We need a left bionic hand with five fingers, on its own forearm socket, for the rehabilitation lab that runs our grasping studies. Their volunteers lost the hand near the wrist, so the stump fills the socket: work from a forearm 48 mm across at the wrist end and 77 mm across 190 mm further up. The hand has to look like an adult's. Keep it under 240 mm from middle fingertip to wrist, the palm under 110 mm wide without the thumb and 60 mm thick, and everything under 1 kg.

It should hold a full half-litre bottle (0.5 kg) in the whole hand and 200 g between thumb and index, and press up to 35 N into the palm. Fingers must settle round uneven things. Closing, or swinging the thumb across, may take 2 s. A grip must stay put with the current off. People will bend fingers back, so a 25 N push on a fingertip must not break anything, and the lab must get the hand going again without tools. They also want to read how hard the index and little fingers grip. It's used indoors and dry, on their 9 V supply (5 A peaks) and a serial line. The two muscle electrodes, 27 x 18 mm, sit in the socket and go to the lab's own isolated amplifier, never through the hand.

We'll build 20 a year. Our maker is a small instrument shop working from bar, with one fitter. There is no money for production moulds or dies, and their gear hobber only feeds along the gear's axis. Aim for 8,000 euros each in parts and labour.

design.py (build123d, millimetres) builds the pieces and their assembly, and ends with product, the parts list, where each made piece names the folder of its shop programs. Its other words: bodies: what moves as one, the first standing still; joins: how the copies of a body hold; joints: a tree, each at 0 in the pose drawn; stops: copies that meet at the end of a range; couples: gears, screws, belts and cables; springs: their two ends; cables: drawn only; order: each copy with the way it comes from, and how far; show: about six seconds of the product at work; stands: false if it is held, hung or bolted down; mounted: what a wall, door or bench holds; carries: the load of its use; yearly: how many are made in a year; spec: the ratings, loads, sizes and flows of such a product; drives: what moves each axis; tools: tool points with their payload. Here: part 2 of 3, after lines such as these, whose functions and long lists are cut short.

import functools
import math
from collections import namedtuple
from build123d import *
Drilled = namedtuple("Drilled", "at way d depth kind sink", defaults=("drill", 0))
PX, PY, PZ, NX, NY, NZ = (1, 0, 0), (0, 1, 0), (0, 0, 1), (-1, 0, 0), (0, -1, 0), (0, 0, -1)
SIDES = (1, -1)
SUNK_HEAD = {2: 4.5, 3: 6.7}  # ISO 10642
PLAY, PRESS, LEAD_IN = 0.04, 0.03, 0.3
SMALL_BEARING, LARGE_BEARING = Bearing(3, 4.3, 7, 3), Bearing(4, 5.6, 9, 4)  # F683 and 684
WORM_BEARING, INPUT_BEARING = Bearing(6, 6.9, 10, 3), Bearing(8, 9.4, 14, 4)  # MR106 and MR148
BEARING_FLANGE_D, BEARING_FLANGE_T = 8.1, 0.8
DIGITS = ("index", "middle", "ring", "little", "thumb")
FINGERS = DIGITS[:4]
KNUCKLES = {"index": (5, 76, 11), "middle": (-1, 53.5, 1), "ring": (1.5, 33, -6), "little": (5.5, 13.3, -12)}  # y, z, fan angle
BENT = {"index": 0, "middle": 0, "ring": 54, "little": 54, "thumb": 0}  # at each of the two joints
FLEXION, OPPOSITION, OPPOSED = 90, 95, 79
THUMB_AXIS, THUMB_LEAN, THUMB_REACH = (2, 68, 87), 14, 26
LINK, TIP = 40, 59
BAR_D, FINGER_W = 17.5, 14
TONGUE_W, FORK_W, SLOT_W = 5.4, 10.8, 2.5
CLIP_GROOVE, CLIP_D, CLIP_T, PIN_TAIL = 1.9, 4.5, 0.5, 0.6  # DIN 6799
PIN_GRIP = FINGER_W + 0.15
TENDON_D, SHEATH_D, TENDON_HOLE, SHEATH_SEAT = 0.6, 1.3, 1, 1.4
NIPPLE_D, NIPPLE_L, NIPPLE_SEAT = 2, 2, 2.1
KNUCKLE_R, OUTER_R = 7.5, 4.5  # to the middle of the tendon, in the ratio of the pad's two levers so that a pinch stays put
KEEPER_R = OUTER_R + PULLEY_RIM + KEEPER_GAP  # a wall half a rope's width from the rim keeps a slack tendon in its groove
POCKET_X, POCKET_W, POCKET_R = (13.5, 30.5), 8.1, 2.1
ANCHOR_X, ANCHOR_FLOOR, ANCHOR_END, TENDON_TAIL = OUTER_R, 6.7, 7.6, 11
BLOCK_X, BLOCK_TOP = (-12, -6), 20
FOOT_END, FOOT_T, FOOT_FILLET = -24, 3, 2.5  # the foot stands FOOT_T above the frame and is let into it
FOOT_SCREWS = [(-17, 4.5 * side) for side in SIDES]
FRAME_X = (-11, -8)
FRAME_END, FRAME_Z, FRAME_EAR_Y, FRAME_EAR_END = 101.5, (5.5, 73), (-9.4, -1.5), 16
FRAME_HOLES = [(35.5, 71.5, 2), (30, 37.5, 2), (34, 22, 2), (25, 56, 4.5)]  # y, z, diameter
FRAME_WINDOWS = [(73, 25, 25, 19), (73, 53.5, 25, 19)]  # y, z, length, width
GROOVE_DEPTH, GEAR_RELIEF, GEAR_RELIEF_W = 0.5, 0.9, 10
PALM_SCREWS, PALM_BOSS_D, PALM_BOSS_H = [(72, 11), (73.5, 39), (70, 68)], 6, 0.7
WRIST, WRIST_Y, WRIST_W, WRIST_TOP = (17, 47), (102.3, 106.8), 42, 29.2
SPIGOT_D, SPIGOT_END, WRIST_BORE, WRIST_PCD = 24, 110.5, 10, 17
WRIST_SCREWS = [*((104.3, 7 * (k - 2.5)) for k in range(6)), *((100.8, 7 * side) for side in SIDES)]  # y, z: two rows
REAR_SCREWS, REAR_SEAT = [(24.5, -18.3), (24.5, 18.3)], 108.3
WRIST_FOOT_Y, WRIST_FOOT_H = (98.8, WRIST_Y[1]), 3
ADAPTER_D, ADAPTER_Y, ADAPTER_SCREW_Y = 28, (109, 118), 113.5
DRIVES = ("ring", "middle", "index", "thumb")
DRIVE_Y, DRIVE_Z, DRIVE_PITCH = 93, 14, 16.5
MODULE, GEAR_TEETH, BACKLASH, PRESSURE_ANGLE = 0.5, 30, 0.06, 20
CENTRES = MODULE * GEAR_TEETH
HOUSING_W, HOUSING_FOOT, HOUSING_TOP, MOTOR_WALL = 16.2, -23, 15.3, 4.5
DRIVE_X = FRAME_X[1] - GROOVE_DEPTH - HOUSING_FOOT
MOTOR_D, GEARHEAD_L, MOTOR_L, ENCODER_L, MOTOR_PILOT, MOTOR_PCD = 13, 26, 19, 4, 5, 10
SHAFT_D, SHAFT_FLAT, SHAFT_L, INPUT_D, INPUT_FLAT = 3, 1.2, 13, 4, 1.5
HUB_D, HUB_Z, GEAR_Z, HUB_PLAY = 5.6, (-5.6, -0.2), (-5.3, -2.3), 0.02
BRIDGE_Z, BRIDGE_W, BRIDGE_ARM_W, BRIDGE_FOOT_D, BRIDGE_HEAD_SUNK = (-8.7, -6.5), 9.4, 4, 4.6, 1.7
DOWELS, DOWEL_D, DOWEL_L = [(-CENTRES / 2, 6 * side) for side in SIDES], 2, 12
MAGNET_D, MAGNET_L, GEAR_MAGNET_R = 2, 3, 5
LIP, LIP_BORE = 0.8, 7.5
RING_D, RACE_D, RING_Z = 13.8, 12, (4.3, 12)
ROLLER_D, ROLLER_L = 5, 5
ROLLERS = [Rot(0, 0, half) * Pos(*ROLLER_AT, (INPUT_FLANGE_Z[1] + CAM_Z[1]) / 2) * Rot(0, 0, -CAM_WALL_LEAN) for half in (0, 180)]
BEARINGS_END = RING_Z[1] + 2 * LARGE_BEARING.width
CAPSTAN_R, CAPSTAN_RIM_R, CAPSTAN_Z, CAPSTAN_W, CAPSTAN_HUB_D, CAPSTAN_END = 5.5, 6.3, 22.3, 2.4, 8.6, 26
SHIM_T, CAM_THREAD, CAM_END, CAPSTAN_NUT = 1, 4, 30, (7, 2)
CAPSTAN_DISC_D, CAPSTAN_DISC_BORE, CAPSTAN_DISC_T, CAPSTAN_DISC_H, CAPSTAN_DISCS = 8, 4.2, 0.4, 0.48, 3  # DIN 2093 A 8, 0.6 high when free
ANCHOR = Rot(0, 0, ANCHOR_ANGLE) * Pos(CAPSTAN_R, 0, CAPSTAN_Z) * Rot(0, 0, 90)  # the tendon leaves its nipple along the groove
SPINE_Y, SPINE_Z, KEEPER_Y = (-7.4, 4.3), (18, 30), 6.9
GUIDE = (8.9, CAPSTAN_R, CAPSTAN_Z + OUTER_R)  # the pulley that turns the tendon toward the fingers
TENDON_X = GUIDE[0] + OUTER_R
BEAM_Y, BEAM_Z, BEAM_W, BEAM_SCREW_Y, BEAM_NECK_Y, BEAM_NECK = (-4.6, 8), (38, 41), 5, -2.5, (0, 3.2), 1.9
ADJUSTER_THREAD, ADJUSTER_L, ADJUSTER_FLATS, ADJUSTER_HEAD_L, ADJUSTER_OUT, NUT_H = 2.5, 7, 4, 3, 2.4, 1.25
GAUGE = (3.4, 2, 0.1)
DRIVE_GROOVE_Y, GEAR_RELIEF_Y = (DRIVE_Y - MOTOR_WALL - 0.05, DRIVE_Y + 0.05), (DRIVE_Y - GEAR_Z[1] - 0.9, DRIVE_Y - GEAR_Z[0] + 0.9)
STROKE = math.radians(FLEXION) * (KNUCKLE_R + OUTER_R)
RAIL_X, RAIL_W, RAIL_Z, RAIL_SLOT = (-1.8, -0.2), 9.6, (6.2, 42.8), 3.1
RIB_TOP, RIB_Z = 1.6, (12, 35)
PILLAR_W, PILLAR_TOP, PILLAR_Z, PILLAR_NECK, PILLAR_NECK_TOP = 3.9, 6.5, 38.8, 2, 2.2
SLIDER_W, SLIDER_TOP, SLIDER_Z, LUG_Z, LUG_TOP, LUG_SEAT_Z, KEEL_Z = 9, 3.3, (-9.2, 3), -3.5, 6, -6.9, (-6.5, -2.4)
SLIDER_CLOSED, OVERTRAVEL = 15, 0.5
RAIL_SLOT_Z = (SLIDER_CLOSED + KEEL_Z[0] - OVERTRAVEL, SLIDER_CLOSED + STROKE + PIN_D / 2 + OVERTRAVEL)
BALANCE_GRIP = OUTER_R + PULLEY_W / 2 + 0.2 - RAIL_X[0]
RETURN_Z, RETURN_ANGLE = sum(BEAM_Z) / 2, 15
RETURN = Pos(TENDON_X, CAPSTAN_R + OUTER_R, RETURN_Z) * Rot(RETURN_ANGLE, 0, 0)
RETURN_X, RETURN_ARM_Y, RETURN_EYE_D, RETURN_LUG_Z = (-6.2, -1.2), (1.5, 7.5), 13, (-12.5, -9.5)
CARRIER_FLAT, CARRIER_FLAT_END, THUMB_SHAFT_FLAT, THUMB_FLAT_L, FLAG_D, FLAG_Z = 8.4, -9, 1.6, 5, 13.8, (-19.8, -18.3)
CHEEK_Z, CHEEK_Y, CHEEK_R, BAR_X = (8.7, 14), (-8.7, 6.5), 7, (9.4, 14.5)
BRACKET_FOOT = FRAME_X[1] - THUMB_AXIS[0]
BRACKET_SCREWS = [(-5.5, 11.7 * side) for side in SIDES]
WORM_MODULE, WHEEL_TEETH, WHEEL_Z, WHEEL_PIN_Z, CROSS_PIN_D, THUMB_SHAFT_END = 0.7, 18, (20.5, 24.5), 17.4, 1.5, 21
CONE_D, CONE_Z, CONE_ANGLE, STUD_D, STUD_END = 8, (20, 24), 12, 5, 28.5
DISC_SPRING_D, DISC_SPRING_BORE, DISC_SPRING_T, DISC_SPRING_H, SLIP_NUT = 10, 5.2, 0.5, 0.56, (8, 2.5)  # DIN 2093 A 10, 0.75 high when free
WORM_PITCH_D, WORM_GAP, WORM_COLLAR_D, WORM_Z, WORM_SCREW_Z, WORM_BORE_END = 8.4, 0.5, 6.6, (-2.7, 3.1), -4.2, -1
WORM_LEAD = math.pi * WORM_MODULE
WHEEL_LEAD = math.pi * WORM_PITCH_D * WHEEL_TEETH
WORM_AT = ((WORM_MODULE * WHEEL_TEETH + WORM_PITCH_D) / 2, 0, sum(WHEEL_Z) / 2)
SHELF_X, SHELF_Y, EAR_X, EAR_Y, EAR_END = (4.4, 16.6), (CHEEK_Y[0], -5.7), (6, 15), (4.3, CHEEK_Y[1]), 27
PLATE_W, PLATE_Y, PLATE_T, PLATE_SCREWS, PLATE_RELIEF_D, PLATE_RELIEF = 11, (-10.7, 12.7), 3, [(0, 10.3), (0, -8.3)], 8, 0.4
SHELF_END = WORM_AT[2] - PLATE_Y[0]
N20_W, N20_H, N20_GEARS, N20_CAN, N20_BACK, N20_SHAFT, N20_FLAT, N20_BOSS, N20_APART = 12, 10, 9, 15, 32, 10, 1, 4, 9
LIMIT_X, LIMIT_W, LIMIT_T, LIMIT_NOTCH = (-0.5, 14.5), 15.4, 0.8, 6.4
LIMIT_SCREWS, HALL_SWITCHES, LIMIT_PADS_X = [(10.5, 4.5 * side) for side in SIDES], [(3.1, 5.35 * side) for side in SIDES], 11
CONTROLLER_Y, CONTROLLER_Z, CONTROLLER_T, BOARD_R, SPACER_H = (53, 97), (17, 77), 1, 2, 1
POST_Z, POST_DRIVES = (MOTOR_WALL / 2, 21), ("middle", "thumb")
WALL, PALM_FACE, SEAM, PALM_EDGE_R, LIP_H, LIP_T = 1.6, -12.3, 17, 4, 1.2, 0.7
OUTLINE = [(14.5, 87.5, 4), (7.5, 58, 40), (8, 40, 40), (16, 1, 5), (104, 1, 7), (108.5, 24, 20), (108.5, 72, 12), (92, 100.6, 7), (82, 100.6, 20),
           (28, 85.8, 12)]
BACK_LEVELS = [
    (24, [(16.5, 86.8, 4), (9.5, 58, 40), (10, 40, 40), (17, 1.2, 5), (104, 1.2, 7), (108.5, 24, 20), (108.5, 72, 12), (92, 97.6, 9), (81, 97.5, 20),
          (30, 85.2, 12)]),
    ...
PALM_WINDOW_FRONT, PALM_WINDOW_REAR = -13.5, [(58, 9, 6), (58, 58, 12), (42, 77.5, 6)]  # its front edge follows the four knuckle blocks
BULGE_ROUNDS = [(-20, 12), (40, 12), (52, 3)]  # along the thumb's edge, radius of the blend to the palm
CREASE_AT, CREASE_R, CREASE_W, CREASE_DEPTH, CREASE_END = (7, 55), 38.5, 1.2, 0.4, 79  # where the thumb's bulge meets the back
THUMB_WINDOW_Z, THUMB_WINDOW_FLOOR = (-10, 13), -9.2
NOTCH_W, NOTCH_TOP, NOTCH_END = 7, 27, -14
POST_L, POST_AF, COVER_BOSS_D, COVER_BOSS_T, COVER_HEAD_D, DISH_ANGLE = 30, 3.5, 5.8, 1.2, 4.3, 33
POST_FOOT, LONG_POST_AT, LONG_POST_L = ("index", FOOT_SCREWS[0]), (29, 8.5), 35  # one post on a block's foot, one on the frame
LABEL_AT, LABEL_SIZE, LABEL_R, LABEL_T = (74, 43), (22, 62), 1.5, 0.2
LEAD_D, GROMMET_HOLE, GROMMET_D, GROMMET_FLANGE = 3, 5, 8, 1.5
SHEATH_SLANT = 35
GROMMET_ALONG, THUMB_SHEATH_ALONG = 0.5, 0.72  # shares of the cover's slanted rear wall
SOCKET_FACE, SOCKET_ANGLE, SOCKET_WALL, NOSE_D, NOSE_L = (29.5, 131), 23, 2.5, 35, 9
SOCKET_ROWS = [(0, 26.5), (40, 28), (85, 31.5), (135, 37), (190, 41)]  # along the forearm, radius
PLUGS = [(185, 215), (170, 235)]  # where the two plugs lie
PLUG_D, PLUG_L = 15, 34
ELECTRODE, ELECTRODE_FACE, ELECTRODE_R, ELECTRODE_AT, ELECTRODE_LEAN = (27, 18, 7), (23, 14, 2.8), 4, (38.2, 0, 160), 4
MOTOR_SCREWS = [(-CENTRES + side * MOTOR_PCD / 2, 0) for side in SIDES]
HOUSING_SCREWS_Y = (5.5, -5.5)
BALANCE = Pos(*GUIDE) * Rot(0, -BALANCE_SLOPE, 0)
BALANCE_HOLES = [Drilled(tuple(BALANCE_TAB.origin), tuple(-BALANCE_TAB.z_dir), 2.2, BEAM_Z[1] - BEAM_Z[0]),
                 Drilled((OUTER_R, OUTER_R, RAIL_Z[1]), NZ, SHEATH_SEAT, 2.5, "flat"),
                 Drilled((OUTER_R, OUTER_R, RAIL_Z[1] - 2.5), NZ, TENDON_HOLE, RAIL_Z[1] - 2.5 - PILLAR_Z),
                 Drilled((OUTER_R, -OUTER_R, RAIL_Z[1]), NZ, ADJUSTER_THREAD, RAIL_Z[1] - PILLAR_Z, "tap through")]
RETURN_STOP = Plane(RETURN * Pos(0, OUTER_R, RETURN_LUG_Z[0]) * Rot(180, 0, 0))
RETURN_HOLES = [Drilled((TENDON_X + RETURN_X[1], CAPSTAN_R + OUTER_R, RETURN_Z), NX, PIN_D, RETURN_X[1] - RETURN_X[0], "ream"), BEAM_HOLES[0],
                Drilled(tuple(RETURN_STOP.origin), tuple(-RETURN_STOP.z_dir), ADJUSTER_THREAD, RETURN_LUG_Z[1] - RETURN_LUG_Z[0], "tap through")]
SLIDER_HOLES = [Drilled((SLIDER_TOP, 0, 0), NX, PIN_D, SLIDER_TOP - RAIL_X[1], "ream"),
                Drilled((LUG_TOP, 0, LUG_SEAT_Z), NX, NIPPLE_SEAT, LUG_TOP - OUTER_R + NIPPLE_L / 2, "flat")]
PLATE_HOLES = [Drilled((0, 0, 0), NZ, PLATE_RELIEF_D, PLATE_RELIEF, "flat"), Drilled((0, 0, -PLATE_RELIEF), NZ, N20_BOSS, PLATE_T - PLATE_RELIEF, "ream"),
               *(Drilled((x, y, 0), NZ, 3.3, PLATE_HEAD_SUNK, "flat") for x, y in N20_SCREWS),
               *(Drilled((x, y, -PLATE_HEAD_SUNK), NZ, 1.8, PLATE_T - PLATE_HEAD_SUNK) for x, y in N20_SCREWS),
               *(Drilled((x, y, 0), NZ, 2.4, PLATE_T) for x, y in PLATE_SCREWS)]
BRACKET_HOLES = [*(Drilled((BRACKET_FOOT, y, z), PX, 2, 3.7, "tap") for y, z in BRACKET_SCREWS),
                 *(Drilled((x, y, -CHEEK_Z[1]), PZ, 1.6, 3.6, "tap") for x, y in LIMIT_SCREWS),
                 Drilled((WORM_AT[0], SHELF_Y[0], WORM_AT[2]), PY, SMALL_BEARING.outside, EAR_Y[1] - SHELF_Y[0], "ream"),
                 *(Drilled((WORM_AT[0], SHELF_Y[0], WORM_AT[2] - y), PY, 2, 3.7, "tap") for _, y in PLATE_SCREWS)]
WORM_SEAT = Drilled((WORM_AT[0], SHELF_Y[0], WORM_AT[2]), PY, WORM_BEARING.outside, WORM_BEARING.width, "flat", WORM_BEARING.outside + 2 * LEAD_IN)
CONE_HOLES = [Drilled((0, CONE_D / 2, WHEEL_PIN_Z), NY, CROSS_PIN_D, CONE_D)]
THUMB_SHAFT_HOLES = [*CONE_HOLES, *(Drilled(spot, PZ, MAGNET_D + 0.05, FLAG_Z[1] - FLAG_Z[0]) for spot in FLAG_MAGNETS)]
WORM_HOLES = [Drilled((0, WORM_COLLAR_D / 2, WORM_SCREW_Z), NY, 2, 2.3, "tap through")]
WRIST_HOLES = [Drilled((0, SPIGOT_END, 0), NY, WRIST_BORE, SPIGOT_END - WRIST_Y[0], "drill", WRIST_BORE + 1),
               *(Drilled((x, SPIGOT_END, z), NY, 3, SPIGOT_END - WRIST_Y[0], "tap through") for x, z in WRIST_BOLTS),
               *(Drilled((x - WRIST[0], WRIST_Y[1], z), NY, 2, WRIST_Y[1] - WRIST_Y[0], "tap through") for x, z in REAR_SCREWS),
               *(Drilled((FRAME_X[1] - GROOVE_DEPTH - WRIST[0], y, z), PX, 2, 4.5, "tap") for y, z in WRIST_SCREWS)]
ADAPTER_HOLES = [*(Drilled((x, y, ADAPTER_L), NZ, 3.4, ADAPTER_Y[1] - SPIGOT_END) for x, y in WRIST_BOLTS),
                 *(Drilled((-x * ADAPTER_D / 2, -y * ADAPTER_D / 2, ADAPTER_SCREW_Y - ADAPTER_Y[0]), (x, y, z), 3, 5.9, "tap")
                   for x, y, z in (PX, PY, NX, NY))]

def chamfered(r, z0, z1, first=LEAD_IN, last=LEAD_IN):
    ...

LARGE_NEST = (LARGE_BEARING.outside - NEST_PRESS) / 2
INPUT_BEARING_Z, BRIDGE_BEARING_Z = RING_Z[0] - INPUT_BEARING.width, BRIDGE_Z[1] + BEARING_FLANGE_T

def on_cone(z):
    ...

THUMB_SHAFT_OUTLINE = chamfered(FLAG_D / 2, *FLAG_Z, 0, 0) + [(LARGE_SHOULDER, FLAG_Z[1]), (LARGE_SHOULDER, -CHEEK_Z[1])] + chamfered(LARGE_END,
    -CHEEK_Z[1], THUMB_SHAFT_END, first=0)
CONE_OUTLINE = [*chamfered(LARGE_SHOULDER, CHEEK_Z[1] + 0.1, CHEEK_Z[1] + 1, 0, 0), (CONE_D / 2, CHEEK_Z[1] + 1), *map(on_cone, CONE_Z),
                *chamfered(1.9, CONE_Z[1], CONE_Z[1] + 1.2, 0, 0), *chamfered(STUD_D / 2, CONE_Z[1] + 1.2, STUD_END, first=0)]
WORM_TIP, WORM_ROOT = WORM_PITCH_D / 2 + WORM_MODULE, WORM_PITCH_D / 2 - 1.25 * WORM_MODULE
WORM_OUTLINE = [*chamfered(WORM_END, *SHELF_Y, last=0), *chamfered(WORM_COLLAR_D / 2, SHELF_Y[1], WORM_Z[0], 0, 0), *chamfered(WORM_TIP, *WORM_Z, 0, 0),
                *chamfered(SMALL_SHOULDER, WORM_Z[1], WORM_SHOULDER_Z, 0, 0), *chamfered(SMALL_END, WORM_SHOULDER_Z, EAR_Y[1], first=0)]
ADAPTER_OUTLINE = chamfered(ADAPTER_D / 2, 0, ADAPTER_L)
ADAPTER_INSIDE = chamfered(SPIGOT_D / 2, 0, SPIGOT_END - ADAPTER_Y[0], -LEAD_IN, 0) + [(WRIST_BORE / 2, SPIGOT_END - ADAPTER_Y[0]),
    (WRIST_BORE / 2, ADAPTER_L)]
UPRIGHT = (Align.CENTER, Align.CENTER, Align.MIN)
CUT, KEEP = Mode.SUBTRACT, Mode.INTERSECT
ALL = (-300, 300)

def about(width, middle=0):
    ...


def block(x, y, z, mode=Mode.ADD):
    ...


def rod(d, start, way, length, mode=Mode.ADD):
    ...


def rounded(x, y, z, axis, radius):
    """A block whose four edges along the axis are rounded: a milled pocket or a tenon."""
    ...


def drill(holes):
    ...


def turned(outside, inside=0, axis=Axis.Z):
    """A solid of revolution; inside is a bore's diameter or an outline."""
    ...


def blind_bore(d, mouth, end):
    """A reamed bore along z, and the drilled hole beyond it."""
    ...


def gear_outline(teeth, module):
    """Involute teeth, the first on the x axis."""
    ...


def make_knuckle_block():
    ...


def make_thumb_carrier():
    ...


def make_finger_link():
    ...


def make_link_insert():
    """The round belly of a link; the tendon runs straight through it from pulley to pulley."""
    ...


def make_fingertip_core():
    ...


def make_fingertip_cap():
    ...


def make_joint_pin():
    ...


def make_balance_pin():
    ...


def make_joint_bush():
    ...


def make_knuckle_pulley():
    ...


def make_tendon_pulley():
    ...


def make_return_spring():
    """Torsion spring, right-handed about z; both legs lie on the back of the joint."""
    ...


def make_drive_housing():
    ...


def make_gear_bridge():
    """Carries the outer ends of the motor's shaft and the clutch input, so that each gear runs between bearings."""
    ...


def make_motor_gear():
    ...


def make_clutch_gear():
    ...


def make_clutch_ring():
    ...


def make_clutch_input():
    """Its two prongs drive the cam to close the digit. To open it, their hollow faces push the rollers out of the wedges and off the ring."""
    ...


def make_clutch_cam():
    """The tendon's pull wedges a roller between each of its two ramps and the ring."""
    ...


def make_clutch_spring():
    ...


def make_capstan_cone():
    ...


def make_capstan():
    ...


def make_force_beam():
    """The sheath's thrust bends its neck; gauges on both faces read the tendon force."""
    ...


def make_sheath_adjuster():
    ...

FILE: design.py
def make_balance_frame():
    with BuildPart() as part:
        block(RAIL_X, about(RAIL_W), RAIL_Z)
        block((RAIL_X[0], RIB_TOP), (BEAM_Y[0] - CAPSTAN_R, -RAIL_W / 2), RIB_Z)
        with Locations(BALANCE.inverse()):
            block((0, HOUSING_TOP), (BEAM_Y[0], CAPSTAN_R - RAIL_W / 2), BEAM_Z)
        block((ALL[0], RAIL_X[0]), ALL, ALL, CUT)
        for side in SIDES:
            block((RAIL_X[0], PILLAR_TOP), about(PILLAR_W, side * OUTER_R), (PILLAR_Z, RAIL_Z[1]))
        block((RAIL_X[1], PILLAR_NECK_TOP), ALL, (PILLAR_Z + PILLAR_NECK, ALL[1]), CUT)  # necks for the gauges
        with BuildSketch(Plane.YZ):
            with Locations((0, sum(RAIL_SLOT_Z) / 2)):
                SlotOverall(RAIL_SLOT_Z[1] - RAIL_SLOT_Z[0], RAIL_SLOT, rotation=90)
        extrude(amount=RAIL_W, both=True, mode=CUT)
        drill(BALANCE_HOLES)
    return part.part


def make_balance_slider():
    with BuildPart() as part:
        block((RAIL_X[1] + PLAY, SLIDER_TOP), about(SLIDER_W), SLIDER_Z)
        block((SLIDER_TOP, LUG_TOP), about(SLIDER_W), (SLIDER_Z[0], LUG_Z))
        rod(2 * KEEPER_R, (SLIDER_TOP, 0, 0), PX, LUG_TOP, CUT)  # keeper of the pulley
        with BuildSketch(Plane.YZ.offset(RAIL_X[0])):
            with Locations((0, sum(KEEL_Z) / 2)):
                SlotOverall(KEEL_Z[1] - KEEL_Z[0], RAIL_SLOT - 0.15, rotation=90)
        extrude(amount=SLIDER_TOP)
        block((OUTER_R - TENDON_HOLE / 2, LUG_TOP), about(TENDON_HOLE), ALL, CUT)  # lets the crimped tendon in from above
        drill(SLIDER_HOLES)
    return part.part


def make_return_bracket():
    with BuildPart() as part:
        floor, deck = (TENDON_X + x for x in RETURN_X)
        with Locations(RETURN):
            rod(RETURN_EYE_D, (RETURN_X[0], 0, 0), PX, HOUSING_TOP - floor)
            block((RETURN_X[1], ALL[1]), ALL, (ALL[0], 0), CUT)
            block(RETURN_X, RETURN_ARM_Y, (RETURN_LUG_Z[0], 0))
            block((RETURN_X[1], HOUSING_TOP - TENDON_X), RETURN_ARM_Y, RETURN_LUG_Z)
        block((floor, HOUSING_TOP), (BEAM_Y[0], CAPSTAN_R + OUTER_R - KEEPER_R - 0.1), BEAM_Z)
        rod(2 * KEEPER_R, (deck, CAPSTAN_R + OUTER_R, RETURN_Z), PX, HOUSING_TOP, CUT)  # keeper of the pulley
        drill(RETURN_HOLES)
    return part.part


# Opposition drive
def make_thumb_bracket():
    with BuildPart() as part:
        block((BRACKET_FOOT, BAR_X[1]), CHEEK_Y, about(2 * CHEEK_Z[1]))
        fillet(part.edges().filter_by(Axis.Z).group_by(Axis.X)[0].sort_by(Axis.Y)[-1], CHEEK_R)
        add(rounded((2 * BRACKET_FOOT, BAR_X[0]), ALL, about(2 * CHEEK_Z[0]), Axis.Y, POCKET_R), mode=CUT)
        block(SHELF_X, SHELF_Y, (CHEEK_Z[1], SHELF_END))  # shelf and ear hold the worm's bearings
        block(EAR_X, EAR_Y, (CHEEK_Z[1], EAR_END))
        for side in SIDES:
            drill([Drilled((0, 0, side * CHEEK_Z[1]), (0, 0, -side), 2 * LARGE_NEST, LARGE_BEARING.width, "flat", LARGE_BEARING.outside + 2 * LEAD_IN)])
        Hole(LIP_BORE / 2)
        drill([*BRACKET_HOLES, WORM_SEAT])
    return part.part


def make_motor_plate():
    """The opposition motor is screwed to it on the bench; it shuts the worm's bearing in."""
    with BuildPart() as part:
        add(rounded(about(PLATE_W), PLATE_Y, (-PLATE_T, 0), Axis.Z, 3))
        drill(PLATE_HOLES)
    return part.part


def make_thumb_shaft():
    with BuildPart() as part:
        add(turned(THUMB_SHAFT_OUTLINE))
        block((THUMB_SHAFT_FLAT, FLAG_D), ALL, about(THUMB_FLAT_L), CUT)
        drill(THUMB_SHAFT_HOLES)
    return part.part


def make_slip_cone():
    with BuildPart() as part:
        add(turned(CONE_OUTLINE))
        blind_bore(LARGE_BEARING.bore, CHEEK_Z[1], THUMB_SHAFT_END + 0.5)
        drill(CONE_HOLES)
    return part.part


def make_worm_wheel():
    # Helical teeth without a throat
    width = WHEEL_Z[1] - WHEEL_Z[0]
    twist = 360 * width / WHEEL_LEAD
    face = Pos(0, 0, WHEEL_Z[0]) * Rot(0, 0, -twist / 2) * gear_outline(WHEEL_TEETH, WORM_MODULE).face()
    with BuildPart() as part:
        add(Solid.extrude_linear_with_rotation(face, (0, 0, WHEEL_Z[0]), (0, 0, width), twist))
        add(turned([on_cone(CONE_Z[0]), on_cone(STUD_END)]), mode=CUT)
    return part.part


def make_worm():
    """One right-hand start; a gap faces +x at z = 0."""
    top = WORM_TIP + 0.1
    half = WORM_GAP / 2 + (top - WORM_ROOT) * math.tan(math.radians(PRESSURE_ANGLE))
    with BuildPart() as gap:
        with BuildLine():
            Helix(WORM_LEAD, WORM_LEAD, WORM_PITCH_D / 2)
        with BuildSketch(Plane.XZ):
            Polygon((WORM_ROOT, -WORM_GAP / 2), (top, -half), (top, half), (WORM_ROOT, WORM_GAP / 2), align=None)
        sweep(is_frenet=True)
    with BuildPart() as part:
        add(turned(WORM_OUTLINE), rotation=(0, 0, 45))
        for turn in range(-2, 2):
            add(Pos(0, 0, turn * WORM_LEAD) * gap.part, mode=CUT)
        blind_bore(SHAFT_D, SHELF_Y[0], WORM_BORE_END)
        drill(WORM_HOLES)
    return part.part


# Places
def at(place, *point):
    return tuple(round(v, 4) for v in (place * Pos(*point or (0, 0, 0))).position)


def way(place, direction):
    return tuple(round(v, 6) for v in (place * Pos(*direction)).position - place.position)


def facing(point, direction):
    return Location(Plane(point, z_dir=direction))


AXIS = Location(Plane(THUMB_AXIS, x_dir=PX, z_dir=NY)) * Rot(THUMB_LEAN, 0, 0)
SWUNG = AXIS * Rot(0, 0, OPPOSED)
BASE = {name: Pos(0, y, z) * Rot(-fan, 0, 0) * Rot(0, 0, -90) for name, (y, z, fan) in KNUCKLES.items()}
BASE["thumb"] = SWUNG * Location(Plane((0, THUMB_REACH, 0), x_dir=PY, z_dir=NX))
FIRST = {name: BASE[name] * Rot(0, 0, -BENT[name]) for name in DIGITS}
MID = {name: FIRST[name] * Pos(LINK, 0, 0) for name in DIGITS}
OUTER = {name: MID[name] * Rot(0, 0, -BENT[name]) for name in DIGITS}
DRIVE = {name: Location(Plane((DRIVE_X, DRIVE_Y, DRIVE_Z + k * DRIVE_PITCH), x_dir=PX, z_dir=NY)) for k, name in enumerate(DRIVES)}
WOUND = {name: STROKE * BENT[name] / FLEXION for name in DRIVES}
WRIST_PLACE = Pos(WRIST[0], 0, WRIST[1])
ADAPTER = Location(Plane((WRIST[0], ADAPTER_Y[0], WRIST[1]), x_dir=PX, z_dir=PY))
FOREARM = Pos(*SOCKET_FACE, WRIST[1]) * Rot(0, 0, -SOCKET_ANGLE) * Rot(-90, 0, 0)


def on_rear_wall(share, slant=0):
    """A place on the seam of the covers' slanted rear wall, z pointing out and slanted toward the palm."""
    (y0, z0, _), (y1, z1, _) = OUTLINE[6:8]
    lean = -math.tan(math.radians(slant)) * math.hypot(y1 - y0, z1 - z0)
    return facing((SEAM, y0 + share * (y1 - y0), z0 + share * (z1 - z0)), (lean, z1 - z0, y0 - y1))


GROMMET, SHEATH_EXIT = on_rear_wall(GROMMET_ALONG), on_rear_wall(THUMB_SHEATH_ALONG, SHEATH_SLANT)
FRAME_SCREWS = [*(at(DRIVE[name], 0, y, MOTOR_WALL / 2)[1:] for name in DRIVES for y in HOUSING_SCREWS_Y), *(at(AXIS, 0, y, z)[1:]
    for y, z in BRACKET_SCREWS),
                *((y, WRIST[1] + z) for y, z in WRIST_SCREWS)]
FRAME_T = FRAME_X[1] - FRAME_X[0]
PALM_FRAME_HOLES = [*(Drilled((FRAME_X[0], y, z), PX, 2.2, FRAME_T, "drill", SUNK_HEAD[2]) for y, z in FRAME_SCREWS),
                    *(Drilled(at(BASE[name], x, FRAME_X[0], z), PX, 2, FRAME_T, "tap through") for name in FINGERS for x, z in FOOT_SCREWS),
                    Drilled((FRAME_X[0], *LONG_POST_AT), PX, 2, FRAME_T, "tap through"),
                    *(Drilled((FRAME_X[0], y, z), PX, PALM_BOSS_D + 0.4, PALM_BOSS_H, "flat") for y, z in PALM_SCREWS),
                    *(Drilled((FRAME_X[0] + PALM_BOSS_H, y, z), PX, 2, FRAME_T - PALM_BOSS_H, "tap through") for y, z in PALM_SCREWS),
                    *(Drilled((FRAME_X[0], y, z), PX, d, FRAME_T) for y, z, d in FRAME_HOLES)]


# Frame, covers and socket
def outline(corners, x, inset=0):
    """A face across the hand at x, bounded by straight lines and rounded corners (y, z, radius), drawn in by inset."""
    points = [Vector(y, z) for y, z, _ in corners]
    ends = []
    for k, (corner, (_, _, radius)) in enumerate(zip(points, corners)):
        before, after = (corner - points[k - 1]).normalized(), (points[(k + 1) % len(points)] - corner).normalized()
        turn = math.atan2(before.cross(after).Z, before.dot(after))
        inward = [Vector(-v.Y, v.X).normalized() * math.copysign(1, turn) for v in (before, before + after, after)]
        centre = corner + inward[1] * (radius / math.cos(turn / 2))
        ends.append([centre - v * (radius - math.copysign(1, turn) * inset) for v in inward])
    with BuildSketch(Plane.YZ.offset(x)) as face:
        with BuildLine():
            for k, arc in enumerate(ends):
                ThreePointArc(*arc)
                Line(arc[2], ends[(k + 1) % len(ends)][0])
        make_face()
    return face.sketch.face()


def behind_knuckles(x, radius):
    """Corners of an edge that follows the fan of the four knuckle blocks."""
    return [at(BASE[name], x, 0, side * FINGER_W / 2)[1:] + (radius,) for name in FINGERS for side in SIDES]


def frame_corners():
    front = behind_knuckles(BLOCK_X[0], 1.5)
    ear = [(FRAME_EAR_Y[0], FRAME_EAR_END), (FRAME_EAR_Y[1], FRAME_EAR_END), (FRAME_EAR_Y[1], CHEEK_Z[0]), (FRAME_EAR_Y[0] - 2, CHEEK_Z[0])]
    ears = [at(AXIS, 0, y, z)[1:] + (POCKET_R,) for y, z in [(y, -z) for y, z in ear] + ear[::-1]]
    tab = about(WRIST_W, WRIST[1])
    rear = [(LONG_POST_AT[0] - 4, FRAME_Z[0], 4), (FRAME_END, FRAME_Z[0], 6), (FRAME_END, tab[0], POCKET_R), (WRIST_Y[1], tab[0], 1),
            (WRIST_Y[1], tab[1], 1), (FRAME_END - 6, FRAME_Z[1], 3)]
    return front + rear + ears + [at(BASE["index"], FOOT_END - 10, 0, FINGER_W / 2)[1:] + (10,)]

def make_palm_frame():
    with BuildPart() as part:
        extrude(outline(frame_corners(), FRAME_X[0]), amount=FRAME_T, dir=PX)
        with BuildSketch(Plane.YZ):
            for y, z, length, width in FRAME_WINDOWS:
                with Locations((y, z)):
                    RectangleRounded(length, width, 3.5)
        extrude(amount=2 * FRAME_X[0], mode=CUT)
        block((FRAME_X[1] - GROOVE_DEPTH, 0), DRIVE_GROOVE_Y, ALL, CUT)  # sets the drives in line
        block((FRAME_X[1] - GROOVE_DEPTH, 0), (WRIST_FOOT_Y[0] - 0.1, ALL[1]), ALL, CUT)
        for name in FINGERS:  # seats that take a side blow on a finger
            add(BASE[name] * rounded((FOOT_END - POCKET_R, 0), (-BAR_D / 2, 0), about(FINGER_W + 0.1), Axis.Y, POCKET_R), mode=CUT)
        for place in DRIVE.values():  # a pocket under each motor gear
            add(rounded((FRAME_X[1] - GEAR_RELIEF, 0), GEAR_RELIEF_Y, about(GEAR_RELIEF_W, place.position.Z), Axis.X, POCKET_R), mode=CUT)
        drill(PALM_FRAME_HOLES)
    return part.part


def make_wrist_plate():
    with BuildPart() as part:
        foot = FRAME_X[1] - GROOVE_DEPTH - WRIST[0]
        block((foot, WRIST_TOP - WRIST[0]), WRIST_Y, about(WRIST_W))
        fillet(part.edges().filter_by(Axis.Y).group_by(Axis.X)[-1], 3)
        block((foot, foot + WRIST_FOOT_H), WRIST_FOOT_Y, about(WRIST_W))
        rod(SPIGOT_D - PLAY, (0, WRIST_Y[1], 0), PY, SPIGOT_END - WRIST_Y[1])
        drill(WRIST_HOLES)
    return part.part


def make_wrist_adapter():
    with BuildPart() as part:
        add(turned(ADAPTER_OUTLINE, ADAPTER_INSIDE))
        drill(ADAPTER_HOLES)
    return part.part


def seam_openings():
    """Openings that the two covers share: knuckle blocks, wrist spigot, supply lead and the thumb's sheath."""
    for name in FINGERS:
        with Locations(BASE[name]):
            block((BLOCK_X[0] - 0.3, 0), (-BAR_D / 2 - 0.3, BLOCK_TOP + 0.3), about(FINGER_W + 0.6), CUT)
    rod(SPIGOT_D + 0.5, (WRIST[0], WRIST_Y[0], WRIST[1]), PY, SPIGOT_D, CUT)
    for place, d in ((GROMMET, GROMMET_HOLE), (SHEATH_EXIT, 2 * SHEATH_D)):
        with Locations(place):
            Cylinder(d / 2, 4 * WALL, mode=CUT)


def palm_tray(inset):
    with BuildPart() as tray:
        extrude(outline(OUTLINE, SEAM, inset), amount=SEAM - (FRAME_X[0] if inset else PALM_FACE), dir=NX)
        fillet(tray.edges().group_by(Axis.X)[0], PALM_EDGE_R - inset)
        (y0, z0, _), (y1, z1, _) = OUTLINE[-2:]
        edge = Plane((FRAME_X[0] if inset else PALM_FACE, y0, z0), x_dir=PX, z_dir=(0, y1 - y0, z1 - z0))
        for along, radius in BULGE_ROUNDS:
            with BuildSketch(edge.offset(along)):
                with Locations((radius - inset, -radius)):
                    Rectangle(radius + 1, radius + 1, align=(Align.MAX, Align.MIN))
                    Circle(radius - inset + 0.05, mode=CUT)
        loft(ruled=True, mode=CUT)
    return tray.part


def make_palm_cover():
    with BuildPart() as part:
        add(palm_tray(0))
        extrude(outline(OUTLINE, SEAM, WALL - LIP_T), amount=LIP_H, dir=PX)
        extrude(outline(OUTLINE, SEAM, WALL), amount=LIP_H, dir=PX, mode=CUT)
        add(palm_tray(WALL), mode=CUT)
        extrude(outline(frame_corners(), FRAME_X[0], -0.25), amount=FRAME_T, dir=PX, mode=CUT)  # nest of the frame
        extrude(outline(behind_knuckles(PALM_WINDOW_FRONT, 3) + PALM_WINDOW_REAR, FRAME_X[0] + 0.5), amount=2 * WALL, dir=NX, mode=CUT)
        add(AXIS * rounded(about(4 * SEAM), (THUMB_WINDOW_FLOOR, THUMB_REACH), THUMB_WINDOW_Z, Axis.X, 1), mode=CUT)
        seam_openings()
        for name in FINGERS:  # room for the bellies of the closed fingers
            with Locations(BASE[name]):
                block((-BAR_D / 2 - 0.5, 0), (PALM_FACE - 1, 0), about(FINGER_W + 0.6), CUT)
        for y, z in PALM_SCREWS:
            rod(PALM_BOSS_D, (FRAME_X[0], y, z), PX, PALM_BOSS_H)
        drill(Drilled((PALM_FACE, y, z), PX, 2.3, 2 * WALL, "drill", SUNK_HEAD[2]) for y, z in PALM_SCREWS)
    return part.part


@functools.cache
def back_dome(inset):
    top = BACK_LEVELS[-1][0]
    levels = [(SEAM + LIP_H + 0.3, OUTLINE), *BACK_LEVELS]
    with BuildPart() as dome:
        loft([outline(corners, x - inset * min(1, 2 * (x - levels[0][0]) / (top - levels[0][0])), inset) for x, corners in levels])
        extrude(outline(OUTLINE, SEAM, inset), amount=levels[0][0] - SEAM, dir=PX)
    return dome.part


POST_FEET = [at(BASE[POST_FOOT[0]], POST_FOOT[1][0], FRAME_X[1] + FOOT_T, POST_FOOT[1][1]), (FRAME_X[1], *LONG_POST_AT)]
POST_ENDS = [(x + length, y, z) for (x, y, z), length in zip(POST_FEET, (POST_L, LONG_POST_L))]


def dish(d, floor):
    """A cone that opens toward the back of the hand."""
    with Locations(Plane(floor, z_dir=PX)):
        Cone(d / 2, d / 2 + SEAM * math.tan(math.radians(DISH_ANGLE)), SEAM, align=UPRIGHT, mode=CUT)


def make_back_cover():
    with BuildPart() as crease:
        rod(2 * CREASE_R + CREASE_W, (*CREASE_AT, CREASE_END), PZ, CREASE_R)
        rod(2 * CREASE_R - CREASE_W, (*CREASE_AT, CREASE_END), PZ, CREASE_R, CUT)
        block((SEAM + 2 * LIP_H, ALL[1]), (CREASE_AT[1], ALL[1]), ALL, KEEP)
        add(back_dome(CREASE_DEPTH), mode=CUT)
    with BuildPart() as room:
        add(back_dome(WALL))
        for end in POST_ENDS:
            dish(COVER_BOSS_D, end)
    with BuildPart() as part:
        add(back_dome(0))
        add([room.part, crease.part], mode=CUT)
        extrude(outline(OUTLINE, SEAM, WALL - LIP_T - 0.2), amount=LIP_H + 0.15, dir=PX, mode=CUT)
        seam_openings()
        for name in FINGERS:  # pointed notches for the sheaths
            with BuildSketch(Plane(BASE[name] * Location(Plane((0, BLOCK_TOP, 0), x_dir=PY, z_dir=PX)))):
                with BuildLine():
                    for side in SIDES:
                        RadiusArc((0, side * NOTCH_W / 2), (NOTCH_TOP - BLOCK_TOP, side * 0.6), side * 12)
                    Line((NOTCH_TOP - BLOCK_TOP, 0.6), (NOTCH_TOP - BLOCK_TOP, -0.6))
                    Line((0, NOTCH_W / 2), (0, -NOTCH_W / 2))
                make_face()
            extrude(amount=NOTCH_END, mode=CUT)
        for x, y, z in POST_ENDS:
            rod(2.3, (x, y, z), PX, SEAM, CUT)
            dish(COVER_HEAD_D, (x + COVER_BOSS_T, y, z))
        drill(Drilled((x, WRIST_Y[0], WRIST[1] + z), PY, 2.3, SEAM) for x, z in REAR_SCREWS)
        drill(Drilled((x, REAR_SEAT, WRIST[1] + z), PY, COVER_HEAD_D, SEAM) for x, z in REAR_SCREWS)
    return part.part


def make_label():
    with BuildPart() as part:
        with BuildSketch():
            RectangleRounded(*LABEL_SIZE, LABEL_R)
        extrude(amount=LABEL_T)
    return part.part


def socket_body(inset):
    """Nose on the wrist's axis, shoulder, and the forearm turned toward the back of the hand."""
    nose = Plane(ADAPTER)
    with BuildPart() as body:
        with BuildSketch(nose.offset(NOSE_L + inset)):
            Circle(NOSE_D / 2 if not inset else ADAPTER_D / 2 + 0.15)
        with BuildSketch(Plane(FOREARM).offset(inset)):
            Circle(SOCKET_ROWS[0][1] - inset)
        loft()
        with BuildSketch(nose):
            Circle(NOSE_D / 2 if not inset else ADAPTER_D / 2 + 0.15)
        extrude(amount=NOSE_L + inset)
        for along, radius in SOCKET_ROWS:
            with BuildSketch(Plane(FOREARM).offset(along + inset)):
                Circle(radius - inset)
        loft()
    return body.part


SOCKET_SCREWS = [ADAPTER * facing((x * (NOSE_D / 2 - 0.4), y * (NOSE_D / 2 - 0.4), ADAPTER_SCREW_Y - ADAPTER_Y[0]), (x, y, z))
                 for x, y, z in (PX, PY, NX, NY)]
ELECTRODES = [FOREARM * Rot(0, 0, half) * Pos(*ELECTRODE_AT) * Rot(0, 90 + ELECTRODE_LEAN, 0) for half in (180, 0)]  # over the flexors and the extensors


def electrode_pad(size, margin, z):
    return rounded(about(size[0] + 2 * margin), about(size[1] + 2 * margin), z, Axis.Z, ELECTRODE_R + margin)


def make_forearm_socket():
    with BuildPart() as part:
        add(socket_body(0))
        for place in ELECTRODES:  # a rimmed seat and a window for each electrode
            add(place * electrode_pad(ELECTRODE, 2, about(2 * SOCKET_WALL)))
            add(place * electrode_pad(ELECTRODE, 0.25, (0, ELECTRODE[2])), mode=CUT)
            add(place * electrode_pad(ELECTRODE_FACE, 0.25, (-2 * SOCKET_WALL, 0)), mode=CUT)
        add(socket_body(SOCKET_WALL), mode=CUT)
        for place in SOCKET_SCREWS:
            with Locations(place):
                drill([Drilled((0, 0, 0), NZ, 3.3, 5, "drill", SUNK_HEAD[3]), Drilled((0, 0, 0), PZ, SUNK_HEAD[3], 2)])
    return part.part


# Boards
CONTROLLER = Location(Plane((DRIVE_X + HOUSING_TOP + SPACER_H, 0, 0), x_dir=PY, z_dir=PX))
CONTROLLER_SCREWS = [at(DRIVE[name], 0, 0, z)[1:] for name in POST_DRIVES for z in POST_Z]


def make_controller_board():
    with BuildPart() as part:
        add(rounded(CONTROLLER_Y, CONTROLLER_Z, (0, CONTROLLER_T), Axis.Z, BOARD_R))
        with Locations(*CONTROLLER_SCREWS):
            Hole(1.1)
    return part.part


def make_limit_board():
    with BuildPart() as part:
        block(LIMIT_X, about(LIMIT_W), (0, LIMIT_T))
        Hole(LIMIT_NOTCH / 2)
        block((ALL[0], 0), about(LIMIT_NOTCH), ALL, CUT)
        with Locations(*LIMIT_SCREWS):
            Hole(0.9)
    return part.part


# Bought parts
def screw(d, length, head_d, head_h, key, sunk=False):
    with BuildPart() as part:
        head = [(d / 2, -head_h), (head_d / 2, 0)] if sunk else [(d / 2, 0), *chamfered(head_d / 2, 0, head_h, 0, d / 10)]
        add(turned([(0.38 * d, -length), (d / 2, 0.12 * d - length), *head]))
        with BuildSketch(Plane.XY.offset(0 if sunk else head_h)):
            RegularPolygon(key / 2, 6, major_radius=False)
        extrude(amount=-0.55 * head_h, mode=CUT)
    return part.part


def make_short_cap_screw():
    return screw(2, 6, 3.8, 2, 1.5)


def make_long_cap_screw():
    return screw(2, 8, 3.8, 2, 1.5)


def make_frame_screw():
    return screw(2, 6, 4.48, 1.24, 1.3, sunk=True)


def make_palm_screw():
    return screw(2, 4, 4.48, 1.24, 1.3, sunk=True)


def make_motor_screw():
    return screw(1.6, 5, 3, 1.6, 1.5)


def make_bridge_screw():
    return screw(1.6, 10, 3, 1.6, 1.5)


def make_small_screw():
    return screw(1.6, 3, 3, 1.6, 1.5)


def make_wrist_screw():
    return screw(3, 12, 5.5, 3, 2.5)


def make_socket_screw():
    return screw(3, 8, 6.7, 1.85, 2, sunk=True)


def make_hub_screw():
    return screw(2, 2, 2, 1.4, 0.9, sunk=True)


def make_carrier_screw():
    return screw(3, 4, 3, 2.8, 1.5, sunk=True)


def hexagon(flats, height, thread):
    with BuildPart() as part:
        with BuildSketch():
            RegularPolygon(flats / 2, 6, major_radius=False)
        extrude(amount=height)
        rod(thread, (0, 0, height), NZ, 3 * thread, CUT)
    return part.part


def make_lock_nut():
    return hexagon(5, NUT_H, ADJUSTER_THREAD)


def make_slip_nut():
    return hexagon(*SLIP_NUT, STUD_D)


def make_capstan_nut():
    return hexagon(*CAPSTAN_NUT, CAM_THREAD)


def coned_disc(d, bore, thickness, height):
    return turned(chamfered(d / 2, 0, thickness, 0, 0), chamfered(bore / 2, height - thickness, height, 0, 0))


def make_disc_spring():
    return coned_disc(DISC_SPRING_D, DISC_SPRING_BORE, DISC_SPRING_T, DISC_SPRING_H)


def make_capstan_disc_spring():
    return coned_disc(CAPSTAN_DISC_D, CAPSTAN_DISC_BORE, CAPSTAN_DISC_T, CAPSTAN_DISC_H)


def standoff(length, stud):
    with BuildPart() as part:
        add(hexagon(POST_AF, length, 2))
        rod(2, (0, 0, 0), NZ, stud)
    return part.part


def make_cover_post():
    return standoff(POST_L, FOOT_T + FRAME_T)


def make_long_cover_post():
    return standoff(LONG_POST_L, FRAME_T)


def make_board_spacer():
    return turned(chamfered(2, 0, SPACER_H, 0, 0), 2.2)


def make_capstan_shim():
    return turned(chamfered(3, 0, SHIM_T, 0, 0), LARGE_BEARING.bore + 0.1)


def make_pin_clip():
    with BuildPart() as part:
        rod(CLIP_D, (0, 0, 0), PZ, CLIP_T)
        Hole(CLIP_GROOVE / 2)
        block((0, CLIP_D), about(0.85 * CLIP_GROOVE), ALL, CUT)
    return part.part


def make_bridge_dowel():
    return turned(chamfered(DOWEL_D / 2, 0, DOWEL_L))


def make_clutch_roller():
    return turned(chamfered(ROLLER_D / 2, *about(ROLLER_L)))


def make_cross_pin():
    return turned(chamfered(CROSS_PIN_D / 2, *about(8), 0.15, 0.15), 0.9)


def make_magnet():
    return turned(chamfered(MAGNET_D / 2, 0, MAGNET_L, 0.15, 0.15))


def make_tendon_nipple():
    with BuildPart() as part:
        Cylinder(NIPPLE_D / 2, NIPPLE_L)
        Hole(TENDON_D / 2)
    return part.part


def make_barrel_nipple():
    with BuildPart() as part:
        Cylinder(NIPPLE_D / 2, NIPPLE_L)
        rod(TENDON_D, (-NIPPLE_D, 0, 0), PX, 2 * NIPPLE_D, CUT)
    return part.part


def make_strain_gauge():
    with BuildPart() as part:
        Box(*GAUGE, align=UPRIGHT)
    return part.part


def raceway(radius, size):
    return [(radius - depth, size.width / 2 + along) for depth, along in ((0, -0.5), (0.3, -0.4), (0.3, 0.4), (0, 0.5))]


def inner_ring(size):
    return turned([(size.shoulder / 2, 0), *raceway(size.shoulder / 2, size), (size.shoulder / 2, size.width)], size.bore)


def outer_ring(size, flanged=False):
    """With the row of balls and the two sunk shields."""
    rim, lip, sunk = size.outside / 2 - 0.5, size.shoulder / 2 + 0.1, 0.2
    flange = chamfered(BEARING_FLANGE_D / 2, 0, BEARING_FLANGE_T, 0, 0) + chamfered(size.outside / 2, BEARING_FLANGE_T, size.width, 0, 0.1)
    return turned(flange if flanged else chamfered(size.outside / 2, 0, size.width, 0.1, 0.1),
                  [(rim, 0), (rim, sunk), (lip, sunk), *raceway(lip, size), (lip, size.width - sunk), (rim, size.width - sunk), (rim, size.width)])


def make_gearmotor():
    with BuildPart() as part:
        rod(MOTOR_D, (0, 0, 0), PZ, GEARHEAD_L)
        rod(MOTOR_D - 0.2, (0, 0, GEARHEAD_L), PZ, MOTOR_L)
        rod(MOTOR_D - 1, (0, 0, GEARHEAD_L + MOTOR_L), PZ, ENCODER_L)
        rod(MOTOR_PILOT - 0.02, (0, 0, 0), NZ, 1.5)
        drill([Drilled((0, 0, -1.5), PZ, SHAFT_D + 0.06, 9.5), *(Drilled((x + CENTRES, y, 0), PZ, 1.6, 3.5) for x, y in MOTOR_SCREWS)])
    return part.part


def make_gearmotor_shaft():
    with BuildPart() as part:
        add(turned(chamfered(SHAFT_D / 2, -SHAFT_L, 7.9)))
        block(ALL, (SHAFT_FLAT, SHAFT_D), (ALL[0], HUB_Z[1] - MOTOR_WALL), CUT)
    return part.part


def make_opposition_motor():
    with BuildPart() as part:
        block(about(N20_W), about(N20_H), (-N20_GEARS, 0))
        with BuildSketch(Plane.XY.offset(-N20_GEARS)):
            Circle(N20_W / 2)
            Rectangle(N20_W + 1, N20_H, mode=KEEP)
        extrude(amount=-N20_CAN)
        rod(5, (0, 0, -N20_GEARS), NZ, N20_BACK - N20_GEARS)
        block(about(N20_W), about(N20_H), about(1, -N20_GEARS - N20_CAN - 2.5))  # encoder board
        rod(7.6, (0, 0, -N20_BACK), PZ, 3)  # encoder magnet
        rod(N20_BOSS - 0.02, (0, 0, 0), PZ, 0.8)
        drill([Drilled((0, 0, 1), NZ, SHAFT_D + 0.06, 6), *(Drilled((side * N20_APART / 2, 0, 0), NZ, 1.6, 2) for side in SIDES)])
    return part.part


def make_opposition_motor_shaft():
    with BuildPart() as part:
        add(turned(chamfered(SHAFT_D / 2, -4.9, N20_SHAFT)))
        block(ALL, (N20_FLAT, SHAFT_D), (1, ALL[1]), CUT)
    return part.part


def make_grommet():
    return turned([*chamfered(GROMMET_D / 2, -WALL - GROMMET_FLANGE, -WALL, 0.5, 0), (GROMMET_HOLE / 2, -WALL), (GROMMET_HOLE / 2, 0),
                   *chamfered(GROMMET_D / 2, 0, GROMMET_FLANGE, 0, 0.5)], LEAD_D)


def make_electrode():
    with BuildPart() as part:
        add(electrode_pad(ELECTRODE, 0, (0, ELECTRODE[2])))
        add(electrode_pad(ELECTRODE_FACE, 0, (-ELECTRODE_FACE[2], 0)))
    return part.part


def make_cable_tie():
    with BuildPart() as part:
        Cylinder(LEAD_D / 2 + 0.9, 2.5)
        block((LEAD_D / 2 + 0.3, LEAD_D / 2 + 3.5), about(3.5), about(2.5))
        Hole(LEAD_D / 2)
    return part.part


def plug(contacts):
    with BuildPart() as part:
        add(turned([(4.65, 0), (4.65, 3.5), *chamfered(PLUG_D / 2, 3.5, 12, 0.5, 0.5), (6.5, 12), (6.5, 23), (4.5, 26), (4.5, PLUG_L)]))
        rod(LEAD_D + 0.2, (0, 0, PLUG_L), NZ, 8, CUT)
        with PolarLocations(2.5, contacts):
            Cylinder(0.5, 14, mode=CUT)
    return part.part


def make_cable_plug():
    return plug(4)


def make_electrode_plug():
    return plug(6)


# Assembly
OVER = Rot(180, 0, 0)
ALONG_X, ALONG_Y, FROM_PALM = Rot(0, 90, 0), Rot(-90, 0, 0), Rot(0, -90, 0)  # turn z to +x, +y, -x
HINGES = [place[name] for name in DIGITS for place in (BASE, MID)]
PINS = [place[name] * (OVER if name == "thumb" else Pos()) for name in DIGITS for place in (FIRST, OUTER)]
SWEEP = math.degrees(STROKE / CAPSTAN_R)
TURNED = {name: math.degrees(WOUND[name] / CAPSTAN_R) - SWEEP / 2 for name in DRIVES}
ROTORS = [DRIVE[name] * Rot(0, 0, TURNED[name]) for name in DRIVES]
RAMPS = [place * spot for place in ROTORS for spot in ROLLERS]
DISC_STACK = [Pos(0, 0, CAPSTAN_END + (k + k % 2) * CAPSTAN_DISC_H) * (OVER if k % 2 else Pos()) for k in range(CAPSTAN_DISCS)]
PINION = [DRIVE[name] * Pos(-CENTRES, 0, 0) * Rot(0, 0, 180 / GEAR_TEETH - TURNED[name]) for name in DRIVES]
GUIDES = [DRIVE[name] * Pos(*GUIDE) * ALONG_Y for name in DRIVES]
GUIDE_PIN_HEAD = SPINE_Y[0] - 0.05 + PIN_GRIP - CAPSTAN_R
LIMITS = [*(DRIVE[name] * OVER for name in DRIVES), AXIS * OVER * Pos(0, 0, CHEEK_Z[1])]
RAIL = DRIVE["ring"] * BALANCE
RETURN_PULLEY = DRIVE["thumb"] * RETURN * ALONG_X
RETURN_CLIP = RETURN_X[0] - 0.1
STOPS = [RAIL * Pos(OUTER_R, -OUTER_R, RAIL_Z[1]), *(DRIVE[name] * Pos(TENDON_X, CAPSTAN_R, BEAM_Z[1]) for name in DRIVES[1:3]),
         DRIVE["thumb"] * Location(RETURN_STOP)]
ADJUSTERS = [place * Pos(0, 0, ADJUSTER_OUT) for place in STOPS]
SLIDER = RAIL * Pos(0, 0, SLIDER_CLOSED + STROKE - WOUND["ring"])
WORM = AXIS * Pos(*WORM_AT) * ALONG_Y
WORM_TURNED = WORM * Rot(0, 0, 180 - WHEEL_TEETH * OPPOSED)
MOTOR_PLATE = WORM * Pos(0, 0, SHELF_Y[0])
N20 = MOTOR_PLATE * Pos(0, 0, -PLATE_T) * Rot(0, 0, 90)
FLANGED = [*(DRIVE[name] * Pos(x, 0, BRIDGE_BEARING_Z) * OVER for name in DRIVES for x in (-CENTRES, 0)), WORM * Pos(0, 0, EAR_Y[0] - BEARING_FLANGE_T)]
BEAM_MIDDLE = DRIVE["index"] * Pos(TENDON_X, sum(BEAM_NECK_Y) / 2, sum(BEAM_Z) / 2)
PILLAR_MIDDLE = RAIL * Pos((RAIL_X[1] + PILLAR_NECK_TOP) / 2, -OUTER_R, PILLAR_Z + PILLAR_NECK / 2) * Rot(0, 0, 90)
GAUGES = [middle * face * Pos(0, 0, neck / 2) for middle, neck in ((BEAM_MIDDLE, BEAM_NECK), (PILLAR_MIDDLE, PILLAR_NECK)) for face in (Pos(), OVER)]
BLOCK_SCREWS = [(name, spot) for name in FINGERS for spot in FOOT_SCREWS if (name, spot) != POST_FOOT]
PLUG_PLACES = [facing((x, y, PLUG_D / 2), (-0.6, -0.8, 0)) for x, y in PLUGS]

if __name__ == "__main__":
    frame, wrist_plate, adapter, socket = make_palm_frame(), make_wrist_plate(), make_wrist_adapter(), make_forearm_socket()
    palm_cover, back_cover, label, electrode = make_palm_cover(), make_back_cover(), make_label(), make_electrode()
    controller, limit_board, spacer = make_controller_board(), make_limit_board(), make_board_spacer()
    knuckle, carrier, link, insert = make_knuckle_block(), make_thumb_carrier(), make_finger_link(), make_link_insert()
    core, cap, nipple, barrel = make_fingertip_core(), make_fingertip_cap(), make_tendon_nipple(), make_barrel_nipple()
    pin, clip, bush, spring = make_joint_pin(), make_pin_clip(), make_joint_bush(), make_return_spring()
    knuckle_pulley, pulley, bridge, dowel = make_knuckle_pulley(), make_tendon_pulley(), make_gear_bridge(), make_bridge_dowel()
    housing, gearmotor, gearmotor_shaft = make_drive_housing(), make_gearmotor(), make_gearmotor_shaft()
    motor_gear, clutch_gear, magnet = make_motor_gear(), make_clutch_gear(), make_magnet()
    ring, clutch_input, cam = make_clutch_ring(), make_clutch_input(), make_clutch_cam()
    roller, clutch_spring, balance_pin = make_clutch_roller(), make_clutch_spring(), make_balance_pin()
    capstan, cross_pin, shim = make_capstan(), make_cross_pin(), make_capstan_shim()
    capstan_cone, capstan_disc, capstan_nut = make_capstan_cone(), make_capstan_disc_spring(), make_capstan_nut()
    beam, adjuster, nut, gauge = make_force_beam(), make_sheath_adjuster(), make_lock_nut(), make_strain_gauge()
    small_inner, small_outer = inner_ring(SMALL_BEARING), outer_ring(SMALL_BEARING, flanged=True)
    large_inner, large_outer = inner_ring(LARGE_BEARING), outer_ring(LARGE_BEARING)
    input_inner, input_outer = inner_ring(INPUT_BEARING), outer_ring(INPUT_BEARING)
    worm_inner, worm_outer = inner_ring(WORM_BEARING), outer_ring(WORM_BEARING)
    short_screw, long_screw, bridge_screw = make_short_cap_screw(), make_long_cap_screw(), make_bridge_screw()
    frame_screw, palm_screw, motor_screw = make_frame_screw(), make_palm_screw(), make_motor_screw()
    small_screw, wrist_screw, socket_screw = make_small_screw(), make_wrist_screw(), make_socket_screw()
    assembly = Compound(children=[
        Pos() * frame,  # Palm frame-1
        WRIST_PLACE * wrist_plate,  # Wrist plate-1
        ADAPTER * adapter,  # Wrist adapter-1
        Pos() * socket,  # Forearm socket-1
        Pos() * palm_cover,  # Palm cover-1
        Pos() * back_cover,  # Back cover-1
        Location(Plane((BACK_LEVELS[-1][0], *LABEL_AT), x_dir=PY, z_dir=PX)) * label,  # Label-1
        *[BASE[name] * knuckle for name in FINGERS],  # Knuckle block
        BASE["thumb"] * carrier,  # Thumb carrier-1
        *[FIRST[name] * link for name in DIGITS],  # Finger link
        *[FIRST[name] * insert for name in DIGITS],  # Link insert
        *[OUTER[name] * core for name in DIGITS],  # Fingertip core
        *[OUTER[name] * cap for name in DIGITS],  # Fingertip cap
        *[OUTER[name] * Pos(ANCHOR_X, ANCHOR_FLOOR + NIPPLE_L / 2, 0) * ALONG_Y * nipple for name in DIGITS],  # Tendon nipple
        *[place * Pos(0, 0, FINGER_W / 2) * pin for place in PINS],  # Joint pin
        *[place * Pos(0, 0, GUIDE_PIN_HEAD) * pin for place in GUIDES],  # Joint pin
        *[place * Pos(0, 0, FINGER_W / 2 - PIN_GRIP - CLIP_T) * clip for place in PINS],  # Pin clip
        *[place * Pos(0, 0, GUIDE_PIN_HEAD - PIN_GRIP - CLIP_T) * Rot(0, 0, 180) * clip for place in GUIDES],  # Pin clip
        *[place * face * Pos(0, 0, TONGUE_W / 2) * bush for place in HINGES for face in (Pos(), OVER)],  # Joint bush
        *[place * Pos(0, 0, side * (TONGUE_W + FORK_W) / 4) * spring for place in HINGES for side in SIDES],  # Return spring
        *[BASE[name] * knuckle_pulley for name in DIGITS],  # Knuckle pulley
        *[MID[name] * pulley for name in DIGITS],  # Tendon pulley
        *[place * pulley for place in GUIDES],  # Tendon pulley
        *[DRIVE[name] * housing for name in DRIVES],  # Drive housing
        *[DRIVE[name] * Pos(-CENTRES, 0, MOTOR_WALL) * gearmotor for name in DRIVES],  # Gear motor
        *[place * Pos(0, 0, MOTOR_WALL) * gearmotor_shaft for place in PINION],  # Gear motor shaft
        *[place * motor_gear for place in PINION],  # Motor gear
        *[place * clutch_gear for place in ROTORS],  # Clutch gear
        *[DRIVE[name] * bridge for name in DRIVES],  # Gear bridge
        *[DRIVE[name] * Pos(*spot, BRIDGE_Z[0]) * dowel for name in DRIVES for spot in DOWELS],  # Bridge dowel
        *[DRIVE[name] * ring for name in DRIVES],  # Clutch ring
        *[place * clutch_input for place in ROTORS],  # Clutch input
        *[place * cam for place in ROTORS],  # Clutch cam
        *[place * roller for place in RAMPS],  # Clutch roller
        *[place * Pos(ROLLER_D / 2, 0, 0) * ALONG_X * clutch_spring for place in RAMPS],  # Clutch spring
        *[place * capstan for place in ROTORS],  # Capstan
        *[place * Pos(0, 0, BEARINGS_END) * shim for place in ROTORS],  # Capstan shim
        *[place * capstan_cone for place in ROTORS],  # Capstan cone
        *[place * spot * capstan_disc for place in ROTORS for spot in DISC_STACK],  # Capstan disc spring
        *[place * Pos(0, 0, CAPSTAN_END + CAPSTAN_DISCS * CAPSTAN_DISC_H) * capstan_nut for place in ROTORS],  # Capstan nut
        *[place * ANCHOR * barrel for place in ROTORS],  # Barrel nipple
        *[place * small_inner for place in FLANGED],  # Small bearing inner
        *[place * small_outer for place in FLANGED],  # Small bearing outer
        *[DRIVE[name] * Pos(0, 0, INPUT_BEARING_Z) * input_inner for name in DRIVES],  # Input bearing inner
        *[DRIVE[name] * Pos(0, 0, INPUT_BEARING_Z) * input_outer for name in DRIVES],  # Input bearing outer
        *[DRIVE[name] * Pos(0, 0, RING_Z[1] + k * LARGE_BEARING.width) * large_inner for name in DRIVES for k in (0, 1)],  # Large bearing inner
        *[DRIVE[name] * Pos(0, 0, RING_Z[1] + k * LARGE_BEARING.width) * large_outer for name in DRIVES for k in (0, 1)],  # Large bearing outer
        *[DRIVE[name] * beam for name in DRIVES[1:3]],  # Force beam
        *[place * adjuster for place in ADJUSTERS],  # Sheath adjuster

        *[place * Rot(0, 0, 30) * nut for place in STOPS],  # Lock nut
        *[place * gauge for place in GAUGES],  # Strain gauge
        RAIL * make_balance_frame(),  # Balance frame-1
        SLIDER * make_balance_slider(),  # Balance slider-1
        SLIDER * Pos(OUTER_R, 0, 0) * ALONG_X * pulley,  # Tendon pulley-10
        SLIDER * Pos(RAIL_X[0] - 0.1 + BALANCE_GRIP, 0, 0) * ALONG_X * balance_pin,  # Balance pin-1
        SLIDER * Pos(RAIL_X[0] - 0.1 - CLIP_T, 0, 0) * ALONG_X * clip,  # Pin clip-15
        SLIDER * Pos(OUTER_R, 0, LUG_SEAT_Z) * ALONG_X * barrel,  # Barrel nipple-5
        DRIVE["thumb"] * make_return_bracket(),  # Return bracket-1
        RETURN_PULLEY * pulley,  # Tendon pulley-11
        RETURN_PULLEY * Pos(0, 0, RETURN_CLIP + BALANCE_GRIP) * balance_pin,  # Balance pin-2
        RETURN_PULLEY * Pos(0, 0, RETURN_CLIP - CLIP_T) * clip,  # Pin clip-16
        AXIS * make_thumb_bracket(),  # Thumb bracket-1
        *[AXIS * face * Pos(0, 0, CHEEK_Z[1] - LARGE_BEARING.width) * large_inner for face in (Pos(), OVER)],  # Large bearing inner
